We rent training and light handling cells to colleges and small workshops. We need a six-axis industrial robot arm that stands on our benches and survives careless users.

1. It carries 3 kg all day at a reach of 580 mm, measured from the base axis to the wrist centre. The load's centre of mass lies within 50 mm of the centre of the tool face.
2. It returns to a taught point within ±0.05 mm.
3. The wrist moves at 500 mm/s or more at full reach.
4. The base turns through at least 300°, and the hand tilts at least 100° each way.
5. The base takes no more than 250 x 200 mm of bench. Parked with the upper arm upright and the forearm level, the arm stays under 800 mm.
6. It weighs no more than 22.5 kg, so that one person can lift it with its sling.
7. Our benches have four M10 threads on 170 x 144 mm and two 6 mm locating pins. The pins are 148 mm apart, 29 mm ahead of the rear threads.
8. Tools fit the ISO 9409-1-31.5-4-M5 face.
9. Our control cabinet supplies 48 V DC (16 A, or 30 A for 3 s), CAN, a 24 V enable line and earth through one M23 connector. A working cycle averages no more than 360 W.
10. Nothing loose hangs outside for users to snag. Running any joint to its end of travel at full speed does no damage.
11. When power is lost or the emergency stop is pressed, the loaded arm doesn't fall.
12. Our workshop changes belts and motors with hand tools, and finds each joint's zero again without measuring equipment.
13. It works in dry rooms and is wiped clean after each hire.
14. We need 200 a year. This is a mid-priced product: purchase cost matters, but so do repairs.

## Design

**1. What each joint must hold**

The worst static case is the arm stretched level, with 3 kg centred 50 mm beyond the tool face. I estimate the upper arm at 6.2 kg, elbow 3.6, forearm 2.7 and wrist 1.7.

- J2: (3 x 0.758 + 1.7 x 0.61 + 2.7 x 0.45 + 3.6 x 0.25 + 6.2 x 0.12) x 9.81 = 61 N m.
- J3: (3 x 0.513 + 1.7 x 0.37 + 2.7 x 0.21) x 9.81 = 27 N m.
- J5: (3 x 0.21 + 1.7 x 0.07) x 9.81 = 7.3 N m. J4 sees the same when the hand is bent square to the forearm.
- J6: 3 x 0.05 x 9.81 = 1.5 N m.
- J1 carries no weight about its axis. Swinging about 3.6 kg m² up to 90°/s in 0.2 s takes 28 N m.

The reach is 30 mm from J1 to J2, 245 mm of upper arm, and 305 mm from J3 to the wrist centre.

**2. Gears without play**

A planetary gearhead with 3 arcminutes of play at J2 would let the tool face, 708 mm out, move 0.6 mm. That rules it out against ±0.05 mm, so all six joints get strain-wave reducers.

| Joint | Need, N m | Reducer | Motor torque through belt and reducer, N m | Rated, N m |
|---|---|---|---|---|
| J1 | 28 | size 20, 100:1 | 0.32 x 2 x 100 x 0.65 = 42 | 40 |
| J2 | 61 | size 25, 100:1 | 0.64 x 2 x 100 x 0.65 = 83 | 67 |
| J3 | 27 | size 20, 100:1 | 42 | 40 |
| J4 | 7.3 | size 17, 80:1 | 0.32 x 1.875 x 80 x 0.65 = 31 | 22 |
| J5 | 7.3 | size 14 high-torque, 100:1 | 0.16 x 1.5 x 100 x 0.7 = 17 | 10 |
| J6 | 1.5 | size 14, 50:1 | 0.095 x 50 x 0.7 = 3.3 | 3.3 |

One size down fails at J2 (40 N m) and at J3 (22 N m). J5 gets the high-torque gear set of its size. The plain one is rated 7.8 N m, and would go over if the J6 brake that is still to come (11 in the check below) is as long as J3's and makes the hand 30 mm longer: 7.3 + 3 x 0.03 x 9.81 = 8.2 N m. At 3000 rpm the motors give J1 to J3 90°/s, and J4 and J5 120°/s.

**3. Motors beside the joints**

A motor in line with J2's reducer would end 190 mm from the arm's mid-plane. Instead it lies parallel, 119 mm away on a 9 mm HTD 3M belt, and points back between the cheeks. The cover then closes at 88 mm. J1, J3, J4 and J5 follow the same scheme. J1's motor stands inside the column, which keeps the base small. J6's motor drives directly.

**4. An upper arm that bows backward**

J3's motor needs a boss of 57.5 mm radius partway up the arm. On a straight arm the forearm, lowered to its +67° limit with J4 turned a quarter, would strike that boss: the forearm's cover would leave only 36 mm for its radius. I set the boss 57 mm back. The price is at J2, where the boss approaches the shoulder and backward travel ends at 76°.

**5. Two cheeks at shoulder and elbow**

An arm hung from one cheek would put all its tilting moment on the reducer's bearing. A second cheek with a 6808 bearing on a hollow stub axle shares it. The bearing floats endwise, and the far cheek's dowel sits in a slot that points at the axis, so the bearing alone centres the cheek. Where two dowels join pieces of the arm, one sits in a hole and the other in a slot, since two tight holes would ask too much of their spacing.

**6. A slim wrist**

A size 17 hollow unit is 84 mm across; the wrist's tube is 70. J5 and J6 therefore use bare 50 mm gear sets in turned housings, with O-rings to keep the grease in. J5 runs in 6810 and 6805 bearings, J6 in a 25 x 41 x 8 crossed roller bearing.

**7. The harness goes through the axes**

One 5.5 mm harness runs from the base board through J2 to J6; J1's motor has its own lead. It crosses J1 to J5 on their axes, so it twists without having to lengthen. Acetal sleeves at J1, J4 and J5 have 15 mm bores, which pass the largest plug (11.5 mm across corners). Nine clips and a tie keep the twist off the plugs.

**8. Running into the ends**

- J2 and J3: an 8 mm hardened pin runs in a groove up to rubber buffers. Peak torque puts 157 / 0.055 = 2850 N on J2's pin and 82 / 0.0485 = 1690 N on J3's.
- J1 and J4 turn through 350°. The 10° left are 12 mm at J1's pin and 6 mm at J4's slider, too little for a fixed stop with rubber on both sides. J1's pin swings a lever between buffers. J4's steel lug pushes a slider up to a buffer.
- J5: the wrist's tube meets a rubber pad in the fork.
- J6 has no stop and relies on its multi-turn encoder.

**9. Losing power**

Spring-applied brakes sit on the J2 and J3 motors. They must hold at least 61 / 200 = 0.31 N m and 27 / 200 = 0.14 N m at the motor shaft. Relay K1 on the base board opens the enable line if the fused 48 V fails. J4 to J6 have no brakes, which saves mass and length; their drivers short the motors, so a raised hand sinks slowly.

**10. Making 200 a year**

Casting tools for some twenty different bodies would be spread over few arms, and every bearing seat would still need machining.

- Links, cheeks, fork and covers: milled 6061-T6, anodised. Cutter radii set the pocket corners.
- Column, J1 ring, turntable, axles and gear housings: turned 6061-T6, with holes milled afterwards.
- Motor plates and lids: laser-cut 6061-T6. The J4 motor's bracket is milled.
- Stop lever, lug, slider and J6 spacer: steel C45, for local pressure.
- Tool flange: turned stainless 304, since tools are changed on it bare.
- Reducer pulleys: turned from toothed bar.
- Buffers and pad: cut from NBR sheet.
- Bought: reducers, servos with drivers and encoders, belts, motor pulleys, bearings, seals, connectors and screws.

**Assembly**

1. Screw column and connector box to the base plate. Lower in the J1 ring with its drive, then fit the panel.
2. Add the turntable, sleeve and shoulder core, then the drive cheek with J2's reducer, motor and belt.
3. Bolt on the upper arm, fit its stub axle, and slide on the cable cheek.
4. Repeat at J3 with the elbow, whose J4 drive goes in before its cap.
5. Bolt the fork to J4 through its throat, with a driver about 250 mm long.
6. Set in the wrist, then J5's housing, axle and input, then J6's motor and gear.
7. Tension the belts, plug in the rest of the harness (J4's and J6's motors are plugged as they go in), zero the joints and fit the covers.

**Service**

J2, J3 and J5 belts lie under side covers. J4's belt is checked and tensioned through a lid; to change it or its motor, the upper arm's cable cheek and the elbow cap come off. The harness passes through the loops of the J1 and J4 belts, so it is unplugged before they are changed. J1's drive is reached from below, with the arm off the bench. A two-pin gauge in 3 mm holes sets the zero of J1 to J5; at J6 it uses the flange's 5 mm pin hole. The gauge isn't in the model yet; its pins have to suit spacings from 7.5 mm at J5 to 23 mm at J1.

**Check against the brief**

1. Load and reach: 580 mm met. 3 kg held still is within every rated torque by estimate; J2 is closest, at 61 of 67 N m, and has to be worked out again with the weight of the brakes under 11. Lifting with J1's 0.2 s ramp takes about 61 + 25 = 86 N m at J2, over its rated 67 but under its peak of 157, so all-day cycling is to be tested.
2. Repeatability: to be tested.
3. Speed: met, 1.57 rad/s x 580 mm = 910 mm/s sideways with J1, and x 550 mm = 860 mm/s up and down with J2.
4. Travel: met, 350° at the base and ±120° at the hand.
5. Space: met, 218 x 170 mm including the socket but not the cabinet's plug, and 718 mm high.
6. Mass: missed. The pieces add up to about 25.8 kg, so two people must lift it. The milled bodies must lose 3.3 kg, and whatever the brakes under 11 add, through thinner walls and deeper pockets; whether they then stay stiff enough for ±0.05 mm has to be worked out.
7. Bench: met, with four 11 mm holes for the screws, and a reamed hole and a slot for the pins. Two round holes would leave almost no room for scatter in the pins' spacing; the slot points at the hole and is 8 mm long, so it takes 1 mm either way.
8. Tool face: met, with four M5 threads on a 31.5 mm circle, a 40 mm rim, a 20 mm recess and a 5 mm pin hole.
9. Supply: one M23 socket takes the 48 V, CAN, enable line and earth. The motors' currents add up to about 15 A rated and 28 A peak, against the cabinet's 16 and 30 A. Whether that is enough isn't shown: the drivers' own draw has to be added. The brake coils, with those under 11, load the 24 V enable line instead; its supply and its 1 A plugs have to be checked for them. The 360 W average is to be tested.
10. Nothing loose outside: met on the arm itself; the cabinet's cable and a bonding strap remain at the base. End impacts: to be tested on J1 to J5. J6 has no stop, but no cable of the arm crosses it, so overrunning can only harm a tool's own cable or hose. That stays open: the buyer has to say whether such tools need a stop at J6.
11. Power loss: shoulder and elbow hold through their belts, subject to a brake test; a broken belt would free its joint. Missed at the hand, which sinks. J2 to J6 all need a spring-applied brake on the reducer's input shaft, which at J2 must hold at least 61 / 100 = 0.61 N m, and J2 to J5 a sensor that drops it when the belt breaks; room, mass and cost have to be worked out. The model that follows doesn't show this yet, nor the change under 6, and it can't be released without both.
12. Repair: laid out for hand tools, with the long driver and the awkward J1 and J4 access. To be tried with real tools, and with the zeroing gauge once it is drawn.
13. Wiping: anodised and stainless surfaces suit it; the steel cover screws are to be tested.
14. Volume: the processes suit 200 a year. Price: not costed.

Two more spots have to be worked out before release: the pressure on the thin edges round the J6 spacer's screw holes, and the clearance of the harness near the moving wrist.

design.py (build123d, millimetres) builds the pieces and their assembly, and ends with product, the parts list, where each made piece names the folder of its shop programs. Its other words: bodies: what moves as one, the first standing still; joins: how the copies of a body hold; joints: a tree, each at 0 in the pose drawn; stops: copies that meet at the end of a range; couples: gears, screws, belts and cables; followers: pushed along until they touch; cables: drawn only; order: each copy with the way it comes from, and how far; show: about six seconds of the product at work; stands: false if it is held, hung or bolted down; mounted: what a wall, door or bench holds; yearly: how many are made in a year; spec: the ratings, loads, sizes and flows of such a product; drives: what moves each axis; tools: tool points with their payload. Part 1 of 4:

FILE: design.py
"""Six-axis benchtop robot arm, 3 kg at 580 mm: milled aluminium links, six strain-wave reducers, six integrated servos."""

import functools
import math

from build123d import *


# Each link is drawn from its belt side: X points back, Y up and Z out through the belt cover.
# An outline is a chain of circles (x, y, r), anticlockwise, joined by tangents; r is negative in a hollow and 0 at a corner.


def polar(r, angle, centre=(0, 0)):
    return centre[0] + r * math.cos(math.radians(angle)), centre[1] + r * math.sin(math.radians(angle))


def ring(d, count, start=0):
    return [polar(d / 2, start + 360 * k / count) for k in range(count)]


def both(*points):
    """The points and their images across X."""
    return [(x, side * y) for x, y in points for side in (1, -1)]


def swung(points, angle, centre=(0, 0)):
    return [polar(y, angle + 90, polar(x, angle, centre)) for x, y in points]


def blend(a, b, r):
    """The circle of radius r that leads from circle a to circle b."""
    span, ra, rb = math.dist(a[:2], b[:2]), abs(a[2] - r), abs(b[2] - r)
    aside = math.degrees(math.acos((span**2 + ra**2 - rb**2) / (2 * span * ra)))
    return *polar(ra, math.degrees(math.atan2(b[1] - a[1], b[0] - a[0])) + math.copysign(aside, r), a), r


J2_X, J2_Z, UPPER_ARM, ELBOW_OFFSET, FOREARM, HAND = 30, 372, 245, 55, 300, 160
LEAN, WRIST_DOWN = 2, 87
J1_RANGE, J4_RANGE, J5_RANGE, J6_RANGE = 175, 175, 120, 180
J2_RANGE = (-130, 76)
J3_RANGE = (-173, 67)
GAP = 1  # between links that turn on each other

# Cap screws are class 12.9; they and the set screws go in with medium thread locker.
# Fastenings: pitch, clearance hole, counterbore, head and key of ISO 4762 screws
SCREW = {2.5: (0.45, 2.9, 5, 4.5, 2), 3: (0.5, 3.4, 6, 5.5, 2.5), 4: (0.7, 4.5, 7.5, 7, 3), 5: (0.8, 5.5, 10, 8.5, 4), 6: (1, 6.6, 11, 10, 5), 8: (1.25, 9, 15, 13, 6)}
DOWEL_D, DOWEL_L, DOWEL_IN = 6, 12, 7
PIN = {"Long stop pin": (6, 24), "Short stop pin": (8, 22), "J4 stop pin": (4, 20), "Pivot pin": (6, 20), "Clocking pin": (4, 10)}  # hardened
(CLOCK_D, CLOCK_L), CLOCK_IN, CLOCK_HOLE = PIN["Clocking pin"], 5, 4.1  # pressed into one piece, and free in the next, which its pilot centres
ZERO_D, ZERO_DEPTH = 3, 2  # holes for the zeroing gauge's pins
J2_ZERO, NOTCH_W, NOTCH_DEPTH = 174, 4, 3  # between J2's two holes a notch crosses the seam
RIM = 1  # the chamfer round a cheek
FIT, PRESS = 0.02, 0.02  # what comes off each spigot, and off a hole that grips a dowel or a bearing
DOWEL_DEPTH, DOWEL_SLOT_W, DOWEL_TRAVEL = DOWEL_L - DOWEL_IN + 0.5, DOWEL_D + FIT, 2  # the hole or slot that slips over a dowel

# End stops of J2 and J3: a pin runs in a groove of the cable cheek, and meets a rubber buffer just past each limit
(STOP_D, STOP_L), STOP_OUT, STOP_W, STOP_DEPTH, STOP_PLAY = PIN["Short stop pin"], 9, 9, 8.5, 0.3
BUFFER_L, BUFFER_W, BUFFER_T = 8, 8.8, 8  # 90 Shore A
BUFFER_FACE, BUFFER_GIVE = BUFFER_L - BUFFER_W / 2, 2.5  # from the centre of its round end; degrees that the links may run on

# Hollow strain-wave units by size
UNIT = {
    17: dict(od=84, flange=7, pcd=74, m=3, body=64, depth=28.5, out=20, end=35.5, bore=19, shaft=24, out_d=54, out_pcd=40, out_n=12, out_m=3, in_d=32, in_pcd=25.5, teeth=45, ratio=80, rated=22, grams=(680, 200, 100)),
    20: dict(od=95, flange=8, pcd=84, m=3, body=74, depth=25.5, out=19, end=31.5, bore=21, shaft=26, out_d=62, out_pcd=46, out_n=8, out_m=4, in_d=34, in_pcd=27.5, teeth=48, ratio=100, rated=40, grams=(938, 276, 120)),
    25: dict(od=115, flange=9, pcd=102, m=4, body=90, depth=27.5, out=21, end=33.5, bore=29, shaft=35, out_d=76, out_pcd=57, out_n=12, out_m=4, in_d=42, in_pcd=35.5, teeth=60, ratio=100, rated=67, grams=(1428, 420, 200)),
}
UNIT_SCREWS, INPUT_SCREWS, PILOT, FLANGE_PIN = 12, 6, 3, -15
# Size 14 cup set at J5 and J6
CUP_OD, CUP_W, CUP_PCD, CUP_PD, CUP_DEPTH, CUP_ROOM = 50, 6, 44, 35.56, 18.5, 38
CUP_BOSS, CUP_BOSS_T, CUP_BORE, CUP_BOSS_PCD, CUP_HUB, CUP_HUB_Z, CUP_SHAFT, CUP_SCREWS = 23, 3, 11, 17, 14.6, 10, 6, 6
CUP_BOSS_M, CLAMP_T = 4, 2.5  # the six M4 hold 43 N m by friction
CUP_RELIEF = 1  # the boss's seat is no wider than the boss and stands so far proud, so that the diaphragm flexes freely

# Integrated servos: lengths of stator, brake and encoder with driver, and their grams
FRAME = {40: dict(corner=54, pilot=30, pcd=46, m=4, plate=(50, 62), slots=both((-6, 26), (14, 26))), 60: dict(corner=80, pilot=50, pcd=70, m=5, plate=(62, 84), slots=both((-20, 37), (20, 37)))}
SERVO = {
    "30 W servo": dict(frame=40, shaft=(6, 23), lengths=(36, 0, 22), torque=0.095, grams=(170, 45, 0, 55)),
    "50 W servo": dict(frame=40, shaft=(8, 25), lengths=(46, 0, 22), torque=0.16, grams=(230, 70, 0, 55)),
    "100 W servo": dict(frame=40, shaft=(8, 25), lengths=(56, 0, 22), torque=0.32, grams=(310, 95, 0, 55)),
    "100 W braked servo": dict(frame=40, shaft=(8, 25), lengths=(56, 30, 22), torque=0.32, grams=(310, 100, 170, 55)),
    "200 W braked servo": dict(frame=60, shaft=(14, 30), lengths=(58, 32, 24), torque=0.64, grams=(560, 220, 330, 100)),
}
SERVO_FLANGE, SHAFT_STEP, SHAFT_COLLAR = 6, 3, 3  # the shaft's shoulder: how far it stands out of the motor's face, and how much thicker it is
BRAKE_DUCT, BRAKE_LEAD, BRAKE_CORE = (4, 6), 10, 1.6  # from the driver's brake output to the coil: the duct's diameter and depth under the skin; a lead's length in each, and its diameter (0.5 mm2)
# Each driver has two ports, in and out, of one power and one signal socket. A plug: its width and thickness, and the lengths of its nose, body and solder cups
POWER_PLUG, POWER_PITCH, POWER_PIN, POWER_Y = (10.2, 5.2, 6, 4.4, 2), 5, 2, 14  # AMASS XT30U
SIGNAL_PLUG, SIGNAL_Y = (8.75, 4.15, 2.5, 3.2, 0), 8.5  # JST GH, 6 poles
POWER_POLES, SHROUD = [(side * POWER_PITCH / 2, 0) for side in (-1, 1)], 0.6
KEY, KEY_BACK = {8: (2, 16, 1.2), 14: (5, 18, 3)}, 2  # DIN 6885 A by shaft: width, length and depth in the shaft; how far it lies from the shaft's end
FLAT = 0.5  # under a set screw
PLATE_T, SLOT_TRAVEL, WASHER_T = 4, 4, 0.8
BLOCK, BLOCK_GAP, BLOCK_SCREWS, JACK_Z = (8, 24, 7), 3, both((0, 8)), 3.3

# HTD 3M belts: teeth of the reducer's pulley, the motor's pulley and the belt
PITCH, BELT_W, BELT_BACK, BELT_LAND = 3, 9, 0.8, 0.38
GROOVE_DEPTH, GROOVE_R, TOOTH_R, GROOVE_MOUTH = 1.28, 0.9, 0.28, 2.44  # ISO 13050 H3M: round root, flanks that open outward, round tips
BELT_TOOTH = [(-1.0, 0), (-0.85, 0.55), (-0.35, 1.14), (0.35, 1.14), (0.85, 0.55), (1.0, 0)]
BELT = {1: (48, 24, 65), 2: (60, 30, 125), 3: (48, 24, 130), 4: (45, 24, 65), 5: (36, 24, 130)}
PULLEY = {24: (8, 20, 16), 30: (14, 26, 22), 36: (8, 0, 29)}  # by teeth: bore, hub and grams
PULLEY_HUB, PULLEY_FLANGE, PULLEY_FACE = 7.5, 1.2, 10.3
PULLEY_MID = PULLEY_HUB + PULLEY_FLANGE + PULLEY_FACE / 2
WHEEL_Z, WHEEL_WEB, WHEEL_MID = (-5, 6), 4, 0.5  # a reducer's pulley, from the end of the input shaft
PULLEY_SPACER = {8: (11, 2), 14: (18, 6)}  # by shaft: diameter and length; it sets a motor's pulley off the shaft's shoulder
J1_BELT_DROP = 2  # J1's reducer pulley is so much wider, so that the motor's pulley runs 2.3 clear under the reducer


def pitch_radius(teeth):
    return teeth * PITCH / (2 * math.pi)


def centres(axis):
    """The centre distance that the belt of this axis gives, and the slant of its runs."""
    r1, r2, span = pitch_radius(BELT[axis][0]), pitch_radius(BELT[axis][1]), 100
    for _ in range(20):
        slant = math.asin((r1 - r2) / span)
        span = (BELT[axis][2] * PITCH - r1 * (math.pi + 2 * slant) - r2 * (math.pi - 2 * slant)) / (2 * math.cos(slant))
    return span, slant


SPAN = {axis: centres(axis)[0] for axis in BELT}

# Base
FOOT_X, FOOT_W, FOOT_T, FOOT_R = (-88, 108), 170, 24, 13
BENCH_HOLES, BENCH_DOWELS = both((-75, 72), (95, 72)), both((66, 74))
COLUMN_D, COLUMN_TOP, RING_TOP = 160, 126, 157
COLUMN_BORE, COLUMN_PCD, WINDOW_W, WINDOW_Z = 142, 151, 66, 60
FOOT_SPIGOT, COLUMN_PIN = COLUMN_BORE - 0.2, (-COLUMN_PCD / 2, 0)
COLUMN_SCREWS = [p for p in ring(COLUMN_PCD, 12) if abs(p[1]) > 1]
RING_UNDER, STANDOFF_L, RING_SEAT = 128, 20, RING_TOP - 1.5
BELT_WAY = [(0, 0, 28), (SPAN[1], 0, 17)]  # in the ring's underside, 4 clear of the belt's runs and the motor's pulley
HATCH_D, HATCH_LID, HATCH_SINK, HATCH_SCREWS = 134, 138.4, 5.5, ring(130, 4, 45)  # the J1 motor and belt are reached from below
BASE_CLIP = (36, -100, 16)  # radius, angle and height of the harness's first clip
BOX_X, BOX_W, BOX_TOP, BOX_BEVEL = 103, 122, 155, 8
BOX_SCREWS, PANEL_Z, PANEL, PANEL_T = both((92, 30)), 88, (116, 120), 5
PANEL_SCREWS, SOCKET_AT, SOCKET_D, SOCKET_SCREWS = both((-51, 51), (51, 51)), (0, -32), 20, ring(28, 4, 45)
BOARD, BOARD_AT, BOARD_HOLES, SPACER_L = (84, 50, 1.6), (0, 25), both((-37, 20), (37, 20)), 5
BOARD_POWER, BOARD_CAN, BOARD_CELL = (3, -19), (-12, -16), (-25, -16)  # its inputs
BOARD_PORT = {"J1": ((24, -18), (24, -3.5)), "arm": ((24, -11), (24, 4))}  # its two outputs, each a power and a signal socket
BOARD_PLUGS = (17, 10)  # how high their plugs stand
CELL_AT, CELL, EARTH_AT = (38, -27), (14.5, 50), (-34, -24)
BOND_AT, BOX_WALL = (70, 66), 5.5  # the screw in the box's side, for a bonding strap to the bench
TABLE_D, TABLE_W, TABLE_Z, TABLE_NECK = 156, 130, (173, 200), 126
TABLE_WEB, J1_STOP_R, J1_STOP_OUT = 187, 69, 8
ZERO_BLOCK_X, ZERO_BLOCK_W, ZERO_BLOCK_H, ZERO_BLOCK_SCREWS = (-79, -73), 16, 12, both((-76, 4.5))
# J1's stop: the turntable's pin meets the horn of a lever, which swings between two buffers in the back of the ring
LEVER_PIVOT, LEVER_BORE, LEVER_W, LEVER_T, HORN_W, HORN_Z = 20, 6.1, 12, 8, 5.4, (7, 14)

# Shoulder, about J2
CHEEK_IN, CHEEK_OUT, SHOULDER_FOOT = 35, 66, TABLE_Z[1] - J2_Z
CROWN, CROWN_ARC, BREAST, HAUNCH = (0, 0, 66), (-10, 228), (100, -127, 147), (50, -108, 50)
CHEEK_RELIEF = 0.5  # the cheeks stand clear of the turntable: dowels and bearing alone locate them
TOE_Y, TOE_R = SHOULDER_FOOT + 15, 15
TOE = (BREAST[0] - math.sqrt((BREAST[2] - TOE_R) ** 2 - (TOE_Y - BREAST[1]) ** 2), TOE_Y, TOE_R)
SHOULDER_OUTLINE = [CROWN, blend(CROWN, BREAST, -16), BREAST, TOE, (82, TOE_Y, TOE_R), HAUNCH, blend(HAUNCH, CROWN, -60)]
SHOULDER_COVER_SCREWS = [(-25, -61), (-31, -161), (86, -161), (64, -57)]
CORE_TOP, CORE_FLOOR, CORE_NOTCH = -70, -162, (-24, 4)
CORE_EAVE, CORE_SLOPE = (63, CORE_TOP), -20  # the roof falls away behind, so that the upper arm can run into its buffer
CORE_SCREWS, CORE_DOWELS = [(-28, -100), (-26, -142), (74, -152), (85, -105)], [(-33, -121), (88, -122)]
FOOT_SCREWS, FOOT_DOWELS, ACCESS_D, CORE_ROOF = both((-38, 26), (26, 26)), [(-48, 0), (40, 0)], 10, 3  # from J1
J2_SEAT, J2_LEDGE, J2_FAR_FLOOR, J2_SLANT, J2_STOP_R = 42, 53, 46, -75, 55

# Upper arm, about J2
LINK_W, BARREL, BOSS = CHEEK_IN - GAP, (0, 0, 65.5), (57, 121, 57.5)
LINK_OUTLINE = [BARREL, blend(BARREL, BOSS, -150), BOSS, blend(BOSS, BARREL, -150)]
LINK_FACE = [BARREL, blend(BARREL, BOSS, -130), BOSS, blend(BOSS, BARREL, -95)]
NECK = math.degrees(math.atan2(BOSS[1], BOSS[0]))
ARM_IN, ARM_OUT, KNUCKLE, HEEL, ELBOW_SWEEP = 47, 72, (0, UPPER_ARM, 56), (*BOSS[:2], 58), 108
CROTCH_R = 10  # the blend from each cheek into the floor of the fork
ARM_OUTLINE = [KNUCKLE, blend(KNUCKLE, HEEL, -200), HEEL, blend(HEEL, KNUCKLE, 600)]
J3_SEAT, J3_LEDGE, J3_FAR_FLOOR, J3_SLANT, J3_STOP_R, J3_STOP_AT = 50, 63, 58, -65, 48.5, 45
down_arm = functools.partial(swung, angle=J3_SLANT, centre=KNUCKLE)
ARM_COVER_SCREWS = down_arm([(44, -44), (124, -50), (124, 51), (44, 53)])
ARM_SCREWS, ARM_DOWELS = down_arm(both((146, 41), (176, 19))), down_arm(both((129, 37)))
J2_WEB, LID_X, LID_W, LID_T, LID_SINK, LID_SCREWS = 14, (44, 86), 80, 2, 5.5, both((51, 35), (79, 35))
STUB_D, STUB_T, STUB_SINK, STUB_PCD, STUB_CLOCK, STUB_ROOM = 84, 4, 8.5, 75, 35, 66
STUB_BEARING, BEARING_IN = (40, 52, 7), 2  # pressed on the stub axle; its outer ring slides in the cheek
STUB_PLAY = 0.1  # the stub axle is trued on the turning joint before its screws are tightened

# Elbow, about J3
ELBOW_W, ELBOW_FRONT, ELBOW_HALF, ELBOW_BEVEL, ELBOW_R = ARM_IN - GAP, -80, 46, 18, 54
ELBOW_TOP = ELBOW_OFFSET + ELBOW_HALF
ELBOW_BACK = [(64, -12, 22), (62, 44, 24)]  # leaves room behind the J4 driver for its plugs and their leads
ELBOW_OUTLINE = [(ELBOW_FRONT, ELBOW_TOP, 0), (ELBOW_FRONT, ELBOW_OFFSET - ELBOW_HALF, 0), (*polar(ELBOW_R + 20, 200), -20), (0, 0, ELBOW_R), *ELBOW_BACK, (22, ELBOW_TOP - 23, 23)]
CAP_SPLIT, CAP_EDGE, ELBOW_FLOOR = -29, ((-26, ELBOW_TOP), (-53, -10)), 26
CAP_SCREWS, CAP_DOWELS = [(-8, 76), (44, 75), (74, 54), (50, -28)], [(16, 76), (74, -22)]
J4_SEAT, J4_BORE_END, J4_MOTOR, BRACKET_SLOTS, BRACKET_FOOT = -70, -25, -15, [(-42, -10), (-42, -30)], 6
ROOF_LID, ROOF_HATCH, ROOF_DEPTH = -16, (-25, 29, 32), 35  # the J4 belt is checked and tensioned through the elbow's top
# J4's stop: a steel lug on the reducer's flange meets the horn of a slider, and pushes it along a greased groove in the fork's neck up to a rubber buffer
J4_STOP_R, J4_STOP_IN, J4_OVERRUN = UNIT[17]["pcd"] / 2, 5, 3  # the pin that takes the lug's load in shear; free degrees past each limit
LUG_R, LUG_HALF, LUG_H, LUG_SEAT, LUG_NOTCH = (32.3, 39.9), 26, 8.5, 5, 6.5
LUG_SCREWS = both(polar(J4_STOP_R, FLANGE_PIN))
SLIDER_R, SLIDER_W, SLIDER_HALF, SLIDER_T = 34, 8.6, 25, 9  # the reducer's end face keeps it in its groove, with 0.5 of play
SLIDER_HORN_R, SLIDER_HORN_HALF, SLIDER_HORN_H = 33, 8, 5.5
SLIDER_TRAVEL = J4_RANGE + J4_OVERRUN - (180 - LUG_HALF - SLIDER_HORN_HALF)
SKIRT_D = 81  # the neck's bore, round the lug and its screws

# Forearm, about J5
FORK_IN, FORK_OUT, TIP, ROOT, THROAT, NECK_R, NECK_BLEND = 36, 51, (0, 0, 42), (162, 0, 44), 67, 42, 6.5
FORK_OUTLINE, NECK_END = [TIP, ROOT], FOREARM + ELBOW_FRONT - GAP
FORK_COVER_SCREWS = both((15, 37.5), (146, 39))
J4_FACE = FOREARM + J4_SEAT - UNIT[17]["out"]
J4_GROOVE_FLOOR = J4_FACE + PILOT - STOP_DEPTH
FORK_ROOM, THROAT_D, J5_LEDGE, J5_FLANGE, J5_FAR_FLOOR = (75, 189), 47, 36, 44, 42
PAD, PAD_T, PAD_SCREWS = (86, 49), 4, both((-25, 16), (25, 16))  # the throat's cap is a rubber pad, whose ends are J5's buffers
J5_SEAT, J5_BODY, J5_PCD, J5_BEARING, J5_BEARING_Z, J5_CAP_D = 18, 60, 68, (50, 65, 7), 10, 54
J5_STUB_BEARING, J5_STUB_PILOT, J5_STUB_PCD, J5_STUB_D = (25, 37, 7), 32, 42, 50
INPUT_BEARING, INPUT_BEARING_Z, INPUT_RING_T, INPUT_SHIM, INPUT_END = (8, 19, 6), (29, 42), 1, 0.5, 61

# Wrist; the lengths run from J5 toward the flange
HUB_R, HUB_W, TUBE_D, TUBE_END, STEP, NOSE_D, NOSE_SEAM, NOSE_END, NOSE_PCD = 37, 35.5, 70, 103, 111, 56, 145, 156, 63
WRIST_BLEND, NOSE_SCREWS, RETAINER_SCREWS = 4.5, ring(NOSE_PCD, 8, 22.5), ring(49, 8, 22.5)
TUBE_FLOOR, WRIST_WAY = 36, (22, -14, 12)  # the motor's room, and the cable's way from it: diameter, place, end
J6_MOTOR, J6_SPLIT, J6_SEAT, J6_BEARING, J6_BEARING_Z = 96, 107, 117.5, (25, 41, 8), 139
J6_SPIGOT, SEAL_CORD, SEAL_DEPTH, SEAL_W = 1.3, 1, 0.75, 1.4  # an O-ring on each side of the J6 adapter keeps the gear's grease in: under the housing's spigot, and round the motor's pilot
NIP = 0.1  # the seat of the J6 bearing's split outer ring is this much short, so that the retainer clamps it
# The J6 spacer's hub beds on the tool flange and takes the screws' preload. Its step is ground to suit the measured flange and inner ring, which the rim nips by 0.01 at most
SPACER_D, SPACER_HUB, SPACER_HOLE, INNER_NIP = 30, 1, 4.3, 0.01
TOOL_D, TOOL_RECESS, TOOL_DEPTH, TOOL_PCD = 40, 20, 6, 31.5  # ISO 9409-1-31.5-4-M5

# Covers: inset from the cheek, seam, face, bevel, skin, scallop radius, screw; the step is an arc through three points, with its depth at each end
COVER = {
    "shoulder": dict(outline=SHOULDER_OUTLINE, screws=SHOULDER_COVER_SCREWS, inset=2.5, seam=CHEEK_OUT, face=88, bevel=11, skin=3.5, scallop=10, m=4, step=[(23, -172), (11, -114), (-14, -68)], depth=(2.4, 0)),
    "arm": dict(outline=ARM_OUTLINE, screws=ARM_COVER_SCREWS, inset=1.5, seam=ARM_OUT, face=94, bevel=9, skin=3.5, scallop=10, m=4, step=[(-42, 226), (4, 196), (46, 158)], depth=(2, 0)),
    "forearm": dict(outline=FORK_OUTLINE, screws=FORK_COVER_SCREWS, inset=1, seam=FORK_OUT, face=67, bevel=10, skin=4.5, scallop=9, m=3, step=[(52, -29), (98, -3), (129, 34)], depth=(2, 2)),
}
COVER_SEAT = 4
CABLE_D, CLIP_T, CLIP_ARM, CLIP_BOSS = 5.5, 1.2, 11, 6
OVER_CLIP = CLIP_T + CABLE_D / 2
CORE_D, SIGNALS_D, BEND = 2.2, 2.4, 3.4  # where the sleeve ends: a power core and the bundle of signal cores; a bend's radius in diameters
# The wrist's lead is tied to a tongue on the side of the J6 driver; lengths run from the driver's back
TONGUE_T, TONGUE_FOOT, TONGUE_W, TONGUE_L, TONGUE_SCREWS, TIE_AT, TONGUE_WAIST = 1.5, (20, 14), 8.5, 23.5, [(-5.5, -8), (5.5, -8)], 20, 5.3
CABLE_TIE_BUNDLE = 8  # round the lead and the tongue's waist
CABLE_TIE_W = 2.5  # strap width
CABLE_TIE_T = 1  # strap thickness
CABLE_TIE_HEAD_L = 5  # head length, along the strap
CABLE_TIE_HEAD_W = 4.7  # width over all, across the head or its screw eye
CABLE_TIE_HEAD_H = 3.6  # head height, outward from the bundle
CABLE_TIE_HOLE = 0  # screw hole in the eye, 0 without one
CABLE_TIE_EYE_T = 0  # thickness of the eye, 0 without one


def far_clip(r, angle, z, centre=(0, 0)):
    """A clip that faces the cable side and points at an axis."""
    return Pos(*polar(r, angle, centre), z) * Rot(0, 0, angle) * Rot(180, 0, 0)


# The harness's clips, by the piece that carries each; the cable runs along a clip's X, and its screw lies toward -Y
CLIP = {
    "Base plate": far_clip(*BASE_CLIP),
    "Shoulder core": Location(Plane((J2_X, CORE_FLOOR, -26), x_dir=(0, 0, 1), z_dir=(0, 1, 0))),
    "Shoulder cable cheek": far_clip(60, -53, -62),
    "Upper arm link": far_clip(52, NECK, -11),
    "Upper arm cable cheek": far_clip(75, -69, -70, KNUCKLE),
    "Elbow cap": Rot(0, 0, -20) * Pos(38, 0, CAP_SPLIT),
    "Elbow housing": far_clip(-38, 180, OVER_CLIP, (0, ELBOW_OFFSET)),
    "Forearm neck": far_clip(10, -90, -J5_FAR_FLOOR, (182.5, 0)),
    "Forearm fork": far_clip(102, 13, -J5_FAR_FLOOR),
}
CORE_ACCESS = [*FOOT_SCREWS, (-CLIP_ARM, 26)]
# Cable sleeves by axis: the hole, the wall that guides them, and their length; a lead's two plugs, 11.5 and 9.7 across corners, pass through their bore in turn
SLEEVE, SLEEVE_BORE = {1: (19, 9, 72), 4: (18, 9, 85), 5: (18, 17, 20)}, 15
COLLAR_D, COLLAR_T, COLLAR_SCREWS = 33, 2.5, ring(26, 2, 90)

# Sections of the turned pieces as (diameter, z), anticlockwise
J1_FACE = RING_TOP + UNIT[20]["out"]
COLUMN = [(COLUMN_BORE, FOOT_T), (COLUMN_D, FOOT_T), (COLUMN_D, COLUMN_TOP), (COLUMN_BORE, COLUMN_TOP)]
COLUMN_RECESS = (COLUMN_D - 7, FOOT_T + 14, COLUMN_TOP - FOOT_T - 28)
J1_RING = [(UNIT[20]["body"], RING_UNDER), (134, RING_UNDER), (134, COLUMN_TOP - 3), (COLUMN_BORE - FIT, COLUMN_TOP - 3), (COLUMN_BORE - FIT, COLUMN_TOP), (COLUMN_D, COLUMN_TOP), (COLUMN_D, RING_TOP - 1.5), (COLUMN_D - 3, RING_TOP), (UNIT[20]["body"], RING_TOP)]
TURNTABLE = [(SLEEVE[1][0], J1_FACE + 2), (28, J1_FACE + 2), (28, J1_FACE), (UNIT[20]["out_d"], J1_FACE), (UNIT[20]["out_d"], J1_FACE - PILOT), (118, J1_FACE - PILOT), (118, RING_TOP + GAP), (TABLE_NECK, RING_TOP + GAP),
             (TABLE_NECK, TABLE_Z[0]), (TABLE_D, TABLE_Z[0]), (TABLE_D, TABLE_Z[1]), (56, TABLE_Z[1]), (56, TABLE_WEB), (SLEEVE[1][0], TABLE_WEB)]
STUB_SEAT = STUB_SINK + GAP + BEARING_IN
STUB = [(34, 0), (STUB_D - STUB_PLAY, 0), (STUB_D - STUB_PLAY, STUB_T), (43.5, STUB_T), (43.5, STUB_SEAT), (STUB_BEARING[0] + 0.01, STUB_SEAT), (STUB_BEARING[0] + 0.01, STUB_SEAT + 11.5), (34, STUB_SEAT + 11.5)]
STUB_GROOVE = (37.5, STUB_SEAT + STUB_BEARING[2], 1.85)  # DIN 471, 40 x 1.75
SLIDE = 0.015  # off the journals of the wrist's bearings, whose outer rings are the pressed ones
J5_SHOULDER = J5_BEARING_Z + J5_BEARING[2]
J5_HOUSING = [(CUP_ROOM, J5_BEARING_Z - 1), (J5_BEARING[0] - SLIDE, J5_BEARING_Z - 1), (J5_BEARING[0] - SLIDE, J5_SHOULDER), (54, J5_SHOULDER), (54, J5_SHOULDER + 1), (J5_BODY - FIT, J5_SHOULDER + 1), (J5_BODY - FIT, J5_FLANGE),
              (74, J5_FLANGE), (74, J5_FLANGE + 3), (J5_CAP_D, J5_FLANGE + 3), (J5_CAP_D, J5_SEAT + CUP_W), (CUP_OD, J5_SEAT + CUP_W), (CUP_OD, J5_SEAT), (CUP_ROOM, J5_SEAT)]
INPUT_GAP = (INPUT_BEARING_Z[0] + INPUT_BEARING[2], INPUT_BEARING_Z[1])  # between the two bearings
J5_CAP_Z, J5_CAP_TOP = (J5_SEAT + CUP_W, 30), INPUT_BEARING_Z[1] + INPUT_BEARING[2]
J5_PULLEY_Z = J5_CAP_TOP + INPUT_SHIM - PULLEY_HUB
J5_CAP = [(INPUT_BEARING[1] + FIT / 2, 25.5), (CUP_ROOM, 25.5), (CUP_ROOM, J5_CAP_Z[0]), (49.5, J5_CAP_Z[0]), (49.5, 25), (J5_CAP_D - FIT, 25), (J5_CAP_D - FIT, J5_CAP_Z[1]), (36, J5_CAP_Z[1]), (36, 33), (26, 33),
          (26, J5_CAP_TOP), (INPUT_BEARING[1] + FIT / 2, J5_CAP_TOP)]
J5_CAP_GROOVE = (J5_CAP_D - 2.4, 26.5, 2)
INPUT_RINGS = (INPUT_GAP[0], INPUT_GAP[1] - INPUT_RING_T)
INPUT_GROOVES = [(19.8, z - 0.05, 1.1) for z in INPUT_RINGS]  # two snap rings SB 19, which take the wave generator's thrust both ways
J5_SHAFT = [(0, J5_SEAT), (CUP_SHAFT - FIT, J5_SEAT), (CUP_SHAFT - FIT, J5_SEAT + CUP_HUB_Z), (10, J5_SEAT + CUP_HUB_Z), (10, INPUT_BEARING_Z[0]), (INPUT_BEARING[0] + PRESS / 4, INPUT_BEARING_Z[0]),
            (INPUT_BEARING[0] + PRESS / 4, J5_CAP_TOP), (INPUT_BEARING[0] - FIT, J5_CAP_TOP + 1), (INPUT_BEARING[0] - FIT, INPUT_END), (0, INPUT_END)]
J5_SHAFT_FLATS = [(CUP_SHAFT, J5_SEAT, J5_SEAT + CUP_HUB_Z), (INPUT_BEARING[0], J5_CAP_TOP + 3, INPUT_END)]
SHIM_T = 0.5  # chosen from 0.3 to 0.8, so that the wrist has no end play between its bearings
J5_STUB_Z = J5_FAR_FLOOR + SHIM_T
J5_STUB = [(SLEEVE[5][0], HUB_W - 7), (J5_STUB_BEARING[0] - SLIDE, HUB_W - 7), (J5_STUB_BEARING[0] - SLIDE, HUB_W), (28.5, HUB_W), (28.5, FORK_IN + 0.5), (J5_STUB_PILOT - FIT, FORK_IN + 0.5), (J5_STUB_PILOT - FIT, J5_STUB_Z),
           (J5_STUB_D, J5_STUB_Z), (J5_STUB_D, J5_STUB_Z + 3), (SLEEVE[5][0], J5_STUB_Z + 3)]
J6_PILOT, J6_RECESS = FRAME[40]["pilot"], J6_SPLIT - J6_SPIGOT - SEAL_DEPTH
J6_ADAPTER = [(J6_PILOT, J6_MOTOR + SEAL_DEPTH), (J6_PILOT + 2 * SEAL_W, J6_MOTOR + SEAL_DEPTH), (J6_PILOT + 2 * SEAL_W, J6_MOTOR), (NOSE_D - FIT, J6_MOTOR), (NOSE_D - FIT, TUBE_END), (TUBE_D, TUBE_END),
              (TUBE_D, J6_SPLIT), (NOSE_D, J6_SPLIT), (NOSE_D, J6_RECESS), (J6_PILOT, J6_RECESS)]
J6_SHOULDER = J6_BEARING_Z + J6_BEARING[2]
J6_HOUSING = [(CUP_OD, J6_SPLIT - J6_SPIGOT), (NOSE_D - FIT, J6_SPLIT - J6_SPIGOT), (NOSE_D - FIT, J6_SPLIT), (TUBE_D, J6_SPLIT), (TUBE_D, STEP), (NOSE_D, STEP), (NOSE_D, NOSE_SEAM - NIP), (45 - FIT, NOSE_SEAM - NIP), (45 - FIT, J6_SHOULDER - 0.2),
              (J6_BEARING[1], J6_SHOULDER - 0.2), (J6_BEARING[1], J6_BEARING_Z), (CUP_ROOM, J6_BEARING_Z), (CUP_ROOM, J6_SEAT), (CUP_OD, J6_SEAT)]
J6_RETAINER = [(37, J6_SHOULDER), (45, J6_SHOULDER), (45, NOSE_SEAM), (NOSE_D, NOSE_SEAM), (NOSE_D, NOSE_END), (TOOL_D + 0.4, NOSE_END), (TOOL_D + 0.4, J6_SHOULDER + 2), (37, J6_SHOULDER + 2)]
J6_GROOVE = (TOOL_D + 2.5, 150.5, 2)
J6_BOSS, J6_HUB = J6_SEAT + CUP_DEPTH, J6_BEARING_Z + SPACER_HUB
J6_SPACER = [(CUP_BORE + 0.1, J6_BOSS), (CUP_BOSS, J6_BOSS), (CUP_BOSS, J6_BOSS + CUP_RELIEF), (SPACER_D, J6_BOSS + CUP_RELIEF), (SPACER_D, J6_BEARING_Z + INNER_NIP),
             (J6_BEARING[0] - 0.3, J6_BEARING_Z + INNER_NIP), (J6_BEARING[0] - 0.3, J6_HUB), (CUP_BORE + 0.1, J6_HUB)]
TOOL_FLANGE = [(0, J6_BOSS - 2.5), (CUP_BORE - FIT, J6_BOSS - 2.5), (CUP_BORE - FIT, J6_HUB), (J6_BEARING[0] - FIT / 2, J6_HUB), (J6_BEARING[0] - FIT / 2, J6_SHOULDER), (30, J6_SHOULDER),
               (30, J6_SHOULDER + 2.5), (TOOL_D, J6_SHOULDER + 2.5), (TOOL_D, HAND), (0, HAND)]


def sleeve_section(axis):
    d, wall, length = SLEEVE[axis]
    return [(SLEEVE_BORE, -length), (d - 0.4, -length), (d - 0.4, -wall - 1), (d - 0.05, -wall), (d - 0.05, 0), (COLLAR_D, 0), (COLLAR_D, COLLAR_T), (d, COLLAR_T), (SLEEVE_BORE, COLLAR_T - 3)]


def wheel_section(size, wider=0):
    u, low, high = UNIT[size], WHEEL_Z[0], WHEEL_Z[1] + wider
    d = 2 * pitch_radius(u["teeth"])
    return [(u["in_d"], low), (d, low), (d, high), (u["in_d"] + 0.5, high), (u["in_d"] + 0.5, WHEEL_WEB), (u["bore"], WHEEL_WEB), (u["bore"], 0), (u["in_d"], 0)]


def output_pin(size):
    """The clocking pin in a unit's output, between two screws."""
    return polar(UNIT[size]["out_pcd"] / 2, 180 / UNIT[size]["out_n"])


def groove_ends(r, start, end):
    """Where a stop groove ends, with a buffer beyond each end of its pin's travel."""
    beyond = math.degrees((STOP_D / 2 + STOP_PLAY + BUFFER_FACE) / r)
    return r, start - beyond, end + beyond


J2_PIN, J3_PIN = polar(J2_STOP_R, NECK + 180), polar(J3_STOP_R, J3_STOP_AT)
J2_GROOVE = groove_ends(J2_STOP_R, NECK + 180 - J2_RANGE[1], NECK + 180 - J2_RANGE[0])
J3_GROOVE = groove_ends(J3_STOP_R, J3_STOP_AT + J3_RANGE[0], J3_STOP_AT + J3_RANGE[1])
J4_BUFFERS = [Rot(0, 0, side * (SLIDER_HALF + SLIDER_TRAVEL)) * Pos(SLIDER_R - 0.1, side * BUFFER_FACE) * Rot(0, 0, side * 90) for side in (-1, 1)]
J4_GROOVE_END = SLIDER_HALF + SLIDER_TRAVEL + math.degrees(BUFFER_FACE / SLIDER_R)


# ---------------------------------------------------------------- sketches and features


def outline(circles, inset=0):
    """The face within a chain of circles; the inset is less than its smallest outer radius."""
    circles = [(x, y, r - inset) for x, y, r in circles]
    links = list(zip(circles, circles[1:] + circles[:1]))
    normals = [math.degrees(math.atan2(b[1] - a[1], b[0] - a[0]) - math.acos(max(-1, min(1, round((a[2] - b[2]) / math.dist(a[:2], b[:2]), 10))))) for a, b in links]
    with BuildSketch() as sketch:
        with BuildLine():
            for k, (a, b) in enumerate(links):
                start, sweep = normals[k - 1], (normals[k] - normals[k - 1]) % 360 - 360 * (a[2] < 0)
                if a[2]:
                    ThreePointArc(*[polar(a[2], start + sweep * part, a) for part in (0, 0.5, 1)])
                if math.dist(p := polar(a[2], normals[k], a), q := polar(b[2], normals[k], b)) > 1e-4:
                    Line(p, q)
        make_face()
    return sketch.sketch


def shrunk(circles, inset):
    """The outline, set in by more than its corners' radii."""
    with BuildSketch() as sketch:
        add(outline(circles))
        offset(amount=-inset, kind=Kind.ARC)
    return sketch.sketch


def discs(points, d):
    with BuildSketch() as sketch:
        with Locations(*[p[:2] for p in points]):
            Circle(d / 2)
    return sketch.sketch


def field(x0, x1, y0, y1, r=0, angle=0, centre=(0, 0)):
    """A rectangle with round corners, swung about a centre."""
    with BuildSketch() as sketch:
        with Locations(Pos(*centre[:2]) * Rot(0, 0, angle) * Pos((x0 + x1) / 2, (y0 + y1) / 2)):
            RectangleRounded(x1 - x0, y1 - y0, r) if r else Rectangle(x1 - x0, y1 - y0)
    return sketch.sketch


def figure(points):
    with BuildSketch() as sketch:
        Polygon(*points, align=None)
    return sketch.sketch


def slots(points, width, travel=SLOT_TRAVEL, angle=0):
    with BuildSketch() as sketch:
        with Locations(*points):
            SlotCenterToCenter(travel, width, rotation=angle)
    return sketch.sketch


def toothed(teeth):
    """The section of an HTD 3M pulley, with a groove on X."""
    tip = pitch_radius(teeth) - BELT_LAND
    aside = math.degrees(GROOVE_MOUTH / 2 / (tip - TOOTH_R))
    return outline([circle for angle in (360 * k / teeth for k in range(teeth)) for circle in (
        (0, 0, tip), (*polar(tip - TOOTH_R, angle - aside), TOOTH_R), (*polar(tip - GROOVE_DEPTH + GROOVE_R, angle), -GROOVE_R), (*polar(tip - TOOTH_R, angle + aside), TOOTH_R))])


def arc_slot(r, start, end, width, centre=(0, 0)):
    with BuildSketch() as sketch:
        with BuildLine():
            for radius in (r - width / 2, r + width / 2):
                CenterArc(centre[:2], radius, start, end - start)
            for angle, way in ((start, -90), (end, 90)):
                ThreePointArc(polar(r - width / 2, angle, centre), polar(width / 2, angle + way, polar(r, angle, centre)), polar(r + width / 2, angle, centre))
        make_face()
    return sketch.sketch


def sector(inner, outer, half):
    """The part of a ring that lies within half degrees of X."""
    return (discs([(0, 0)], 2 * outer) - discs([(0, 0)], 2 * inner)) & figure([(0, 0), *both(polar(2 * outer, -half))])


def room(core, bosses, boss_r, corner, count=1):
    """Pockets as a cutter of radius corner leaves them: its centre keeps within core, and clear of the bosses."""
    with BuildSketch() as sketch:
        add((core - discs(bosses, 2 * (boss_r + corner))).faces().sort_by(SortBy.AREA)[-count:])
        offset(amount=corner, kind=Kind.ARC)
    return sketch.sketch


def slab(sketch, z0, z1, mode=Mode.ADD, on=Plane.XY):
    extrude(on.offset(z0) * sketch, amount=z1 - z0, dir=on.z_dir, mode=mode)


def pocket(sketch, z0, z1, on=Plane.XY):
    slab(sketch, z0, z1, Mode.SUBTRACT, on)


def drill(points, z0, z1, d, on=Plane.XY):
    pocket(discs(points, d), z0, z1, on)


def clear(points, z0, z1, m, seat=None, on=Plane.XY):
    """Clearance holes, counterbored from z0 to the seat."""
    drill(points, z0, z1, SCREW[m][1], on)
    if seat is not None:
        drill(points, z0, seat, SCREW[m][2], on)


def tap(points, z0, z1, m, run_out=3, on=Plane.XY):
    """Threads from z0 to z1; the tap drill goes on for run_out pitches."""
    drill(points, z0, z1, m, on)
    if run_out:
        drill(points, z1, z1 + math.copysign(run_out * SCREW[m][0], z1 - z0), round(m - SCREW[m][0] + 0.001, 1 + (m < 3)), on)


def ream(points, z0, z1, d=DOWEL_D, on=Plane.XY):
    drill(points, z0, z1, d, on)
    drill(points, z1, z1 + math.copysign(0.8, z1 - z0), round(d) - 0.2, on)


def dowel_slot(at, toward, z0, z1, on=Plane.XY):
    pocket(slots([at], DOWEL_SLOT_W, DOWEL_TRAVEL, math.degrees(math.atan2(at[1] - toward[1], at[0] - toward[0]))), z0, z1, on)


def dowel_seats(pair, z0, z1, on=Plane.XY):
    """A reamed hole locates the piece on the first dowel; a slot that points at it clocks the piece on the second"""
    ream(pair[:1], z0, z1, on=on)
    dowel_slot(pair[1], pair[0], z0, z1, on)


def broken(section, edge=0.4):
    """A turned section as (radius, z), with a chamfer on each square outer corner."""
    corners, out = [Vector(d / 2, z) for d, z in section], []
    for a, p, b in zip(corners[-1:] + corners, corners, corners[1:] + corners[:1]):
        size = min(edge, 0.4 * (p - a).length, 0.4 * (b - p).length)
        square = p.X and (p - a).normalized().cross((b - p).normalized()).Z > 0.99
        out += [p + (a - p).normalized() * size, p + (b - p).normalized() * size] if square else [p]
    return [(p.X, p.Y) for p in out]


def spin(points, mode=Mode.ADD, place=Location()):
    revolve(place * (Plane.XZ * figure(points)), Axis.Z.located(place), mode=mode)


def turned(section, edge=0.4):
    spin(broken(section, edge))


def bore(d, mouth, floor, at=(0, 0), lead=0.5, on=Plane.XY):
    """A round seat with a lead-in at its mouth."""
    way = math.copysign(lead, floor - mouth)
    spin([(0, mouth), (d / 2 + lead, mouth), (d / 2, mouth + way), (d / 2, floor), (0, floor)], Mode.SUBTRACT, on.location * Pos(*at[:2]))


def groove(size, inside=False):
    d, z, width = size
    spin([(d / 2 + k * (-1.5 if inside else 1.5), h) for k, h in ((0, z), (1, z), (1, z + width), (0, z + width))], Mode.SUBTRACT)


def bevelled(sketch, half, bevel):
    """A block of this outline, half thick to each side, with both rims chamfered."""
    with BuildPart() as block:
        slab(sketch, -half, half)
        levels = block.edges().group_by(Axis.Z)
        chamfer(levels[0] + levels[-1], bevel)
    return block.part


def zero_hole(place):
    with Locations(place):
        Cylinder(ZERO_D / 2, 2 * ZERO_DEPTH, mode=Mode.SUBTRACT)


def zero_notch(r, angle, z0, z1):
    pocket(slots([polar(r, angle)], NOTCH_W, 2 * NOTCH_DEPTH - NOTCH_W, angle), z0, z1)


def rimmed(sketch, inner, outer):
    """A cheek's plate, chamfered round its outer face."""
    with BuildPart() as plate:
        slab(sketch, inner, outer)
        chamfer(plate.edges().group_by(Axis.Z)[-1 if outer > inner else 0], RIM)
    return plate.part


def facing(r, angle, z):
    """The place on a barrel's skin, looking outward."""
    return Rot(0, 0, angle) * Pos(r, 0, z) * Rot(0, 90, 0)


ZERO = {
    "Zero block": [facing(-ZERO_BLOCK_X[0], 180, RING_TOP + 7)],
    "Turntable": [facing(TABLE_D / 2, 180, 187)],
    "Shoulder drive cheek": [facing(CROWN[2], J2_ZERO, CHEEK_IN + 7)],
    "Upper arm link": [facing(BARREL[2], J2_ZERO + LEAN, LINK_W - 7)],
    "Upper arm cable cheek": [Pos(0, UPPER_ARM) * facing(KNUCKLE[2], 200 + LEAN, -ARM_IN - 6)],
    "Elbow cap": [facing(ELBOW_R, 200, 8 - ELBOW_W)],
    "Upper arm drive cheek": [Pos(0, UPPER_ARM) * facing(KNUCKLE[2], 137 + LEAN, ARM_IN + 6)],
    "Elbow housing": [*[Pos(*polar(r, 137), ELBOW_W) for r in (60.5, 66)], Pos(ELBOW_FRONT + 8, ELBOW_OFFSET, ELBOW_W)],
    "Forearm fork": [Pos(NECK_END - 8.5, 0, NECK_R), facing(TIP[2], 90, -FORK_IN - 3)],
    "Wrist body": [facing(HUB_R, 180 - WRIST_DOWN, 4 - HUB_W)],
    "J6 retainer": [Pos(24.5, 0, NOSE_END)],  # its mate is the tool flange's pin hole
}

def unit_seat(size, face, seat, back, at=(0, 0), on=Plane.XY):
    """Recess for a hollow unit's flange, and the H7 bore for its body."""
    bore(UNIT[size]["od"] + 1, face, seat, at, 0.3, on)
    bore(UNIT[size]["body"], seat, back, at, 0.5, on)


def output_seat(size, d, start, face, at=(0, 0), on=Plane.XY):
    """Room for a unit's body, pilot for its output, and relief for the end of its shaft."""
    u, way = UNIT[size], math.copysign(1, face - start)
    drill([at], start, face - way * PILOT, d, on)
    bore(u["out_d"], face - way * PILOT, face, at, 0.3, on)
    drill([at], face, face + 2 * way, u["shaft"] + 2, on)


def stub_seat(face):
    bore(STUB_D, -face, STUB_SINK - face)
    tap(ring(STUB_PCD, 6, STUB_CLOCK), STUB_SINK - face, STUB_SINK - face + 8.5, 4, 3 * (face == LINK_W))


def far_bearing_seat(inner, floor, at, stop, dowel):
    """The far bearing's bore, the stop pin's groove, and a slot for the dowel; it points at the axis, so that the bearing alone centres the cheek."""
    bore(STUB_BEARING[1] + FIT, -inner, -floor, at)
    pocket(discs([at], 2 * stop[0] - STOP_W - 6) - discs([at], STUB_BEARING[1] + 9), -floor, -inner - 4)
    pocket(arc_slot(*stop, STOP_W, at), -inner, -inner - STOP_DEPTH)
    spot, face = dowel
    dowel_slot(spot, at, -face, -face - DOWEL_DEPTH)


def make_stop_buffer():
    with BuildPart() as buffer:
        slab(discs([(0, 0)], BUFFER_W) - field(-BUFFER_W, 0, -BUFFER_W, BUFFER_W) + field(-BUFFER_FACE, 0, -BUFFER_W / 2, BUFFER_W / 2), 0, BUFFER_T)
    return buffer.part


def clip_seat(piece):
    """The middle of the face that a clip's screw goes into."""
    return tuple((CLIP[piece] * Pos(0, -CLIP_ARM)).position)


def clip_thread(piece, through=0):
    tap([(0, -CLIP_ARM)], 0, -(through or 6.5), 4, 3 * (not through), Plane(CLIP[piece]))


def clip_pad(piece, floor):
    slab(field(-7, 7, -CLIP_ARM - CLIP_BOSS, 4, 5), floor + clip_seat(piece)[2], 0, on=Plane(CLIP[piece]))
    clip_thread(piece)


def clip_boss(piece, corner):
    """What a cutter's centre keeps out of, round a clip's boss."""
    return discs([clip_seat(piece)], 2 * (CLIP_BOSS + corner))


def block_x(axis):
    return SPAN[axis] - FRAME[60 if axis == 2 else 40]["plate"][0] / 2 - BLOCK_GAP - BLOCK[0] / 2


def motor_window(axis, angle=0, centre=(0, 0), corner=6.5):
    half = 32 if axis == 2 else 22
    return field(SPAN[axis] - half - 2, SPAN[axis] + half + 2, -half, half, corner, angle, centre)


def plate_screws(axis):
    return [(SPAN[axis] + x, y) for x, y in FRAME[60 if axis == 2 else 40]["slots"]]


def block_screws(axis):
    return [(block_x(axis) + x, y) for x, y in BLOCK_SCREWS]


# ---------------------------------------------------------------- base


def make_base_plate():
    with BuildPart() as plate:
        slab(field(*FOOT_X, -FOOT_W / 2, FOOT_W / 2, FOOT_R), 0, FOOT_T)
        chamfer(plate.edges().group_by(Axis.Z)[-1], 1)
        turned([(0, FOOT_T - 1), (FOOT_SPIGOT, FOOT_T - 1), (FOOT_SPIGOT, FOOT_T + 3), (0, FOOT_T + 3)], 0.5)
        hatch, lug = discs([(0, 0)], HATCH_D - 13), field(BASE_CLIP[0] - 12.5, HATCH_D, CLIP_ARM - 12.5, CLIP_ARM + 12.5, 12, BASE_CLIP[1])
        pocket(room(hatch - lug, HATCH_SCREWS, 4.5, 6.5), FOOT_T + 3, 0)  # a lug for the harness's first clip reaches into the hatch
        pocket(room(hatch, HATCH_SCREWS, 4.5, 6.5), 0, BASE_CLIP[2])
        clip_thread("Base plate", FOOT_T + 3 - BASE_CLIP[2])
        drill([(0, 0)], 0, HATCH_SINK, HATCH_LID + 0.8)
        tap(HATCH_SCREWS, HATCH_SINK, HATCH_SINK + 7, 3)
        under = field(FOOT_X[0] + 8.5, FOOT_X[1] - 8.5, 8.5 - FOOT_W / 2, FOOT_W / 2 - 8.5) - discs([(0, 0)], COLUMN_BORE + 10) - discs(BENCH_HOLES, 33)
        pocket(room(under, COLUMN_SCREWS + BOX_SCREWS + BENCH_DOWELS + [COLUMN_PIN], 6, 4.5, 4), 0, FOOT_T - 4)
        drill(BENCH_HOLES, 0, FOOT_T, 11)
        drill(BENCH_HOLES, FOOT_T, FOOT_T - 9, 18)
        dowel_seats(BENCH_DOWELS, 0, 10)
        ream([COLUMN_PIN], FOOT_T, FOOT_T - CLOCK_IN, CLOCK_D - PRESS)
        clear(COLUMN_SCREWS + BOX_SCREWS, 0, FOOT_T, 4, seat=FOOT_T - 13)
    return plate.part


def make_base_lid():
    with BuildPart() as lid:
        slab(discs([(0, 0)], HATCH_LID), 0, LID_T)
        clear(HATCH_SCREWS, 0, LID_T, 3)
    return lid.part


def make_base_housing():
    with BuildPart() as column:
        turned(COLUMN, 0.5)
        drill([(0, 0)], COLUMN_RECESS[1], sum(COLUMN_RECESS[1:]), COLUMN_RECESS[0])
        pocket(field(WINDOW_Z, COLUMN_TOP + 20, -WINDOW_W / 2, WINDOW_W / 2, 11), -COLUMN_D / 4, -COLUMN_D, Plane.ZY)  # way to the connector box
        tap(COLUMN_SCREWS, FOOT_T, FOOT_T + 9, 4)
        tap(COLUMN_SCREWS, COLUMN_TOP, COLUMN_TOP - 9, 4)
        drill([COLUMN_PIN], FOOT_T, FOOT_T + CLOCK_IN + 0.5, CLOCK_HOLE)
        ream([COLUMN_PIN], COLUMN_TOP, COLUMN_TOP - CLOCK_IN, CLOCK_D - PRESS)
    return column.part


LEVER_PLANE = Plane((J1_STOP_R, 0, RING_TOP - LEVER_PIVOT), x_dir=(0, 1, 0), z_dir=(1, 0, 0))
LEVER_BUFFERS, LEVER_FLOOR = both((J1_STOP_R, LEVER_W / 2 + BUFFER_FACE)), RING_TOP - LEVER_PIVOT - LEVER_W / 2 - 0.5


def make_j1_ring():
    with BuildPart() as lid:
        turned(J1_RING, 0.5)
        pocket(room(discs([(0, 0)], 120) - field(23, 80, -39, 39, 12), [COLUMN_PIN], 7, 6.5), RING_UNDER, RING_TOP - 14)
        pocket(arc_slot(56, 52, 308, 20), RING_UNDER, RING_TOP - 5)
        pocket(outline(BELT_WAY), RING_UNDER, RING_TOP - 14)
        tap(plate_screws(1), RING_UNDER, RING_UNDER + 9.5, 4)
        tap(ring(UNIT[20]["pcd"], UNIT_SCREWS), RING_TOP, RING_TOP - 9, 3)
        clear(COLUMN_SCREWS, RING_TOP, COLUMN_TOP, 4, seat=RING_SEAT)
        drill([COLUMN_PIN], COLUMN_TOP, COLUMN_TOP + CLOCK_IN + 0.5, CLOCK_HOLE)
        tap(ZERO_BLOCK_SCREWS, RING_TOP, RING_TOP - 9, 3)
        pocket(slots([(J1_STOP_R, 0)], STOP_W, 2 * LEVER_BUFFERS[0][1], 90), RING_TOP, RING_TOP - STOP_DEPTH)  # for the stop lever and its buffers
        pocket(slots([(J1_STOP_R, 0)], STOP_W, LEVER_W + 2, 90), RING_TOP, LEVER_FLOOR)
        drill([(0, 0)], -12, 12, PIN["Pivot pin"][0] - PRESS, LEVER_PLANE)
    return lid.part


def make_j1_stop_lever():
    half, horn, (root, top) = LEVER_W / 2, HORN_W / 2, (LEVER_PIVOT + z for z in HORN_Z)
    with BuildPart() as lever:
        slab(outline([(0, 0, half), (half, LEVER_PIVOT, 0), (horn + 2, root, -2), (horn - 1, top - 1, 1), (1 - horn, top - 1, 1), (-horn - 2, root, -2), (-half, LEVER_PIVOT, 0)]), 0, LEVER_T)
        drill([(0, 0)], 0, LEVER_T, LEVER_BORE)
    return lever.part


def make_zero_block():
    with BuildPart() as block:
        slab(field(*ZERO_BLOCK_X, -ZERO_BLOCK_W / 2, ZERO_BLOCK_W / 2, 1), RING_TOP, RING_TOP + ZERO_BLOCK_H)
        clear(ZERO_BLOCK_SCREWS, RING_TOP, RING_TOP + ZERO_BLOCK_H, 3)
        zero_hole(ZERO["Zero block"])
    return block.part


def moved(points, at=(0, 0)):
    return [(x + at[0], y + at[1]) for x, y in points]


PANEL_PLANE = Plane((BOX_X, 0, PANEL_Z), x_dir=(0, 1, 0), z_dir=(1, 0, 0))


def make_connector_box():
    half = BOX_W / 2
    with BuildPart() as box:
        slab(field(math.sqrt((COLUMN_D / 2) ** 2 - half**2) + 1.5, BOX_X, -half, half), FOOT_T, BOX_TOP)
        roof = box.edges().group_by(Axis.Z)[-1]
        chamfer(roof.sort_by(Axis.X)[1:], BOX_BEVEL)
        drill([(0, 0)], FOOT_T, BOX_TOP, COLUMN_D + 0.4)
        pocket(room(field(-49, 49, -49, 49), PANEL_SCREWS, 5.5, 6.5), 0, -BOX_X, PANEL_PLANE)
        tap(PANEL_SCREWS, 0, -8, 4, on=PANEL_PLANE)
        tap(BOX_SCREWS, FOOT_T, PANEL_Z - 55.5, 4, 0)
        tap([BOND_AT], half, half - BOX_WALL, 4, 0, Plane.XZ)
    return box.part


CELL_SCREW = (CELL_AT[0] - CELL[0] / 2 - 8, CELL_AT[1])
PANEL_THREADS = {2.5: moved(SOCKET_SCREWS, SOCKET_AT), 3: moved(BOARD_HOLES, BOARD_AT), 4: [CELL_SCREW, EARTH_AT]}


def make_connector_panel():
    with BuildPart() as panel:
        slab(field(-PANEL[0] / 2, PANEL[0] / 2, -PANEL[1] / 2, PANEL[1] / 2 - 2, 4), 0, PANEL_T)
        clear(PANEL_SCREWS, 0, PANEL_T, 4)
        drill([SOCKET_AT], 0, PANEL_T, SOCKET_D + 0.5)
        for m, points in PANEL_THREADS.items():
            tap(points, 0, PANEL_T, m, 0)
    return panel.part


def make_base_board():
    with BuildPart() as board:
        slab(field(-BOARD[0] / 2, BOARD[0] / 2, -BOARD[1] / 2, BOARD[1] / 2), 0, BOARD[2])
        drill(BOARD_HOLES, 0, BOARD[2], 3.2)
    return board.part


# ---------------------------------------------------------------- shoulder


def make_turntable():
    u, (under, top) = UNIT[20], TABLE_Z
    with BuildPart() as table:
        turned(TURNTABLE, 0.5)
        for side in (1, -1):
            pocket(field(-TABLE_D, TABLE_D, TABLE_W / 2, TABLE_D, 0, 90 - 90 * side), under, top)
            pocket(room(field(-46, 46, 36.5, 55, 0, 90 - 90 * side) & discs([(0, 0)], TABLE_D - 21), FOOT_SCREWS, 8, 6.5), top, under + 6)  # under the cheeks
        clear(ring(u["out_pcd"], u["out_n"]), TABLE_WEB, J1_FACE, 4)
        tap(FOOT_SCREWS, top, top - 17, 8)
        ream(FOOT_DOWELS, top, top - DOWEL_IN, DOWEL_D - PRESS)
        drill([output_pin(20)], TABLE_WEB, J1_FACE, CLOCK_HOLE)
        tap(COLLAR_SCREWS, TABLE_WEB, TABLE_WEB - 6.5, 3)
        ream([(-J1_STOP_R, 0)], under, under + PIN["Long stop pin"][1] - J1_STOP_OUT, PIN["Long stop pin"][0] - PRESS)
        zero_hole(ZERO["Turntable"])
    return table.part


ABOVE_J1 = Plane(origin=(J2_X, 0, 0), x_dir=(1, 0, 0), z_dir=(0, 1, 0))
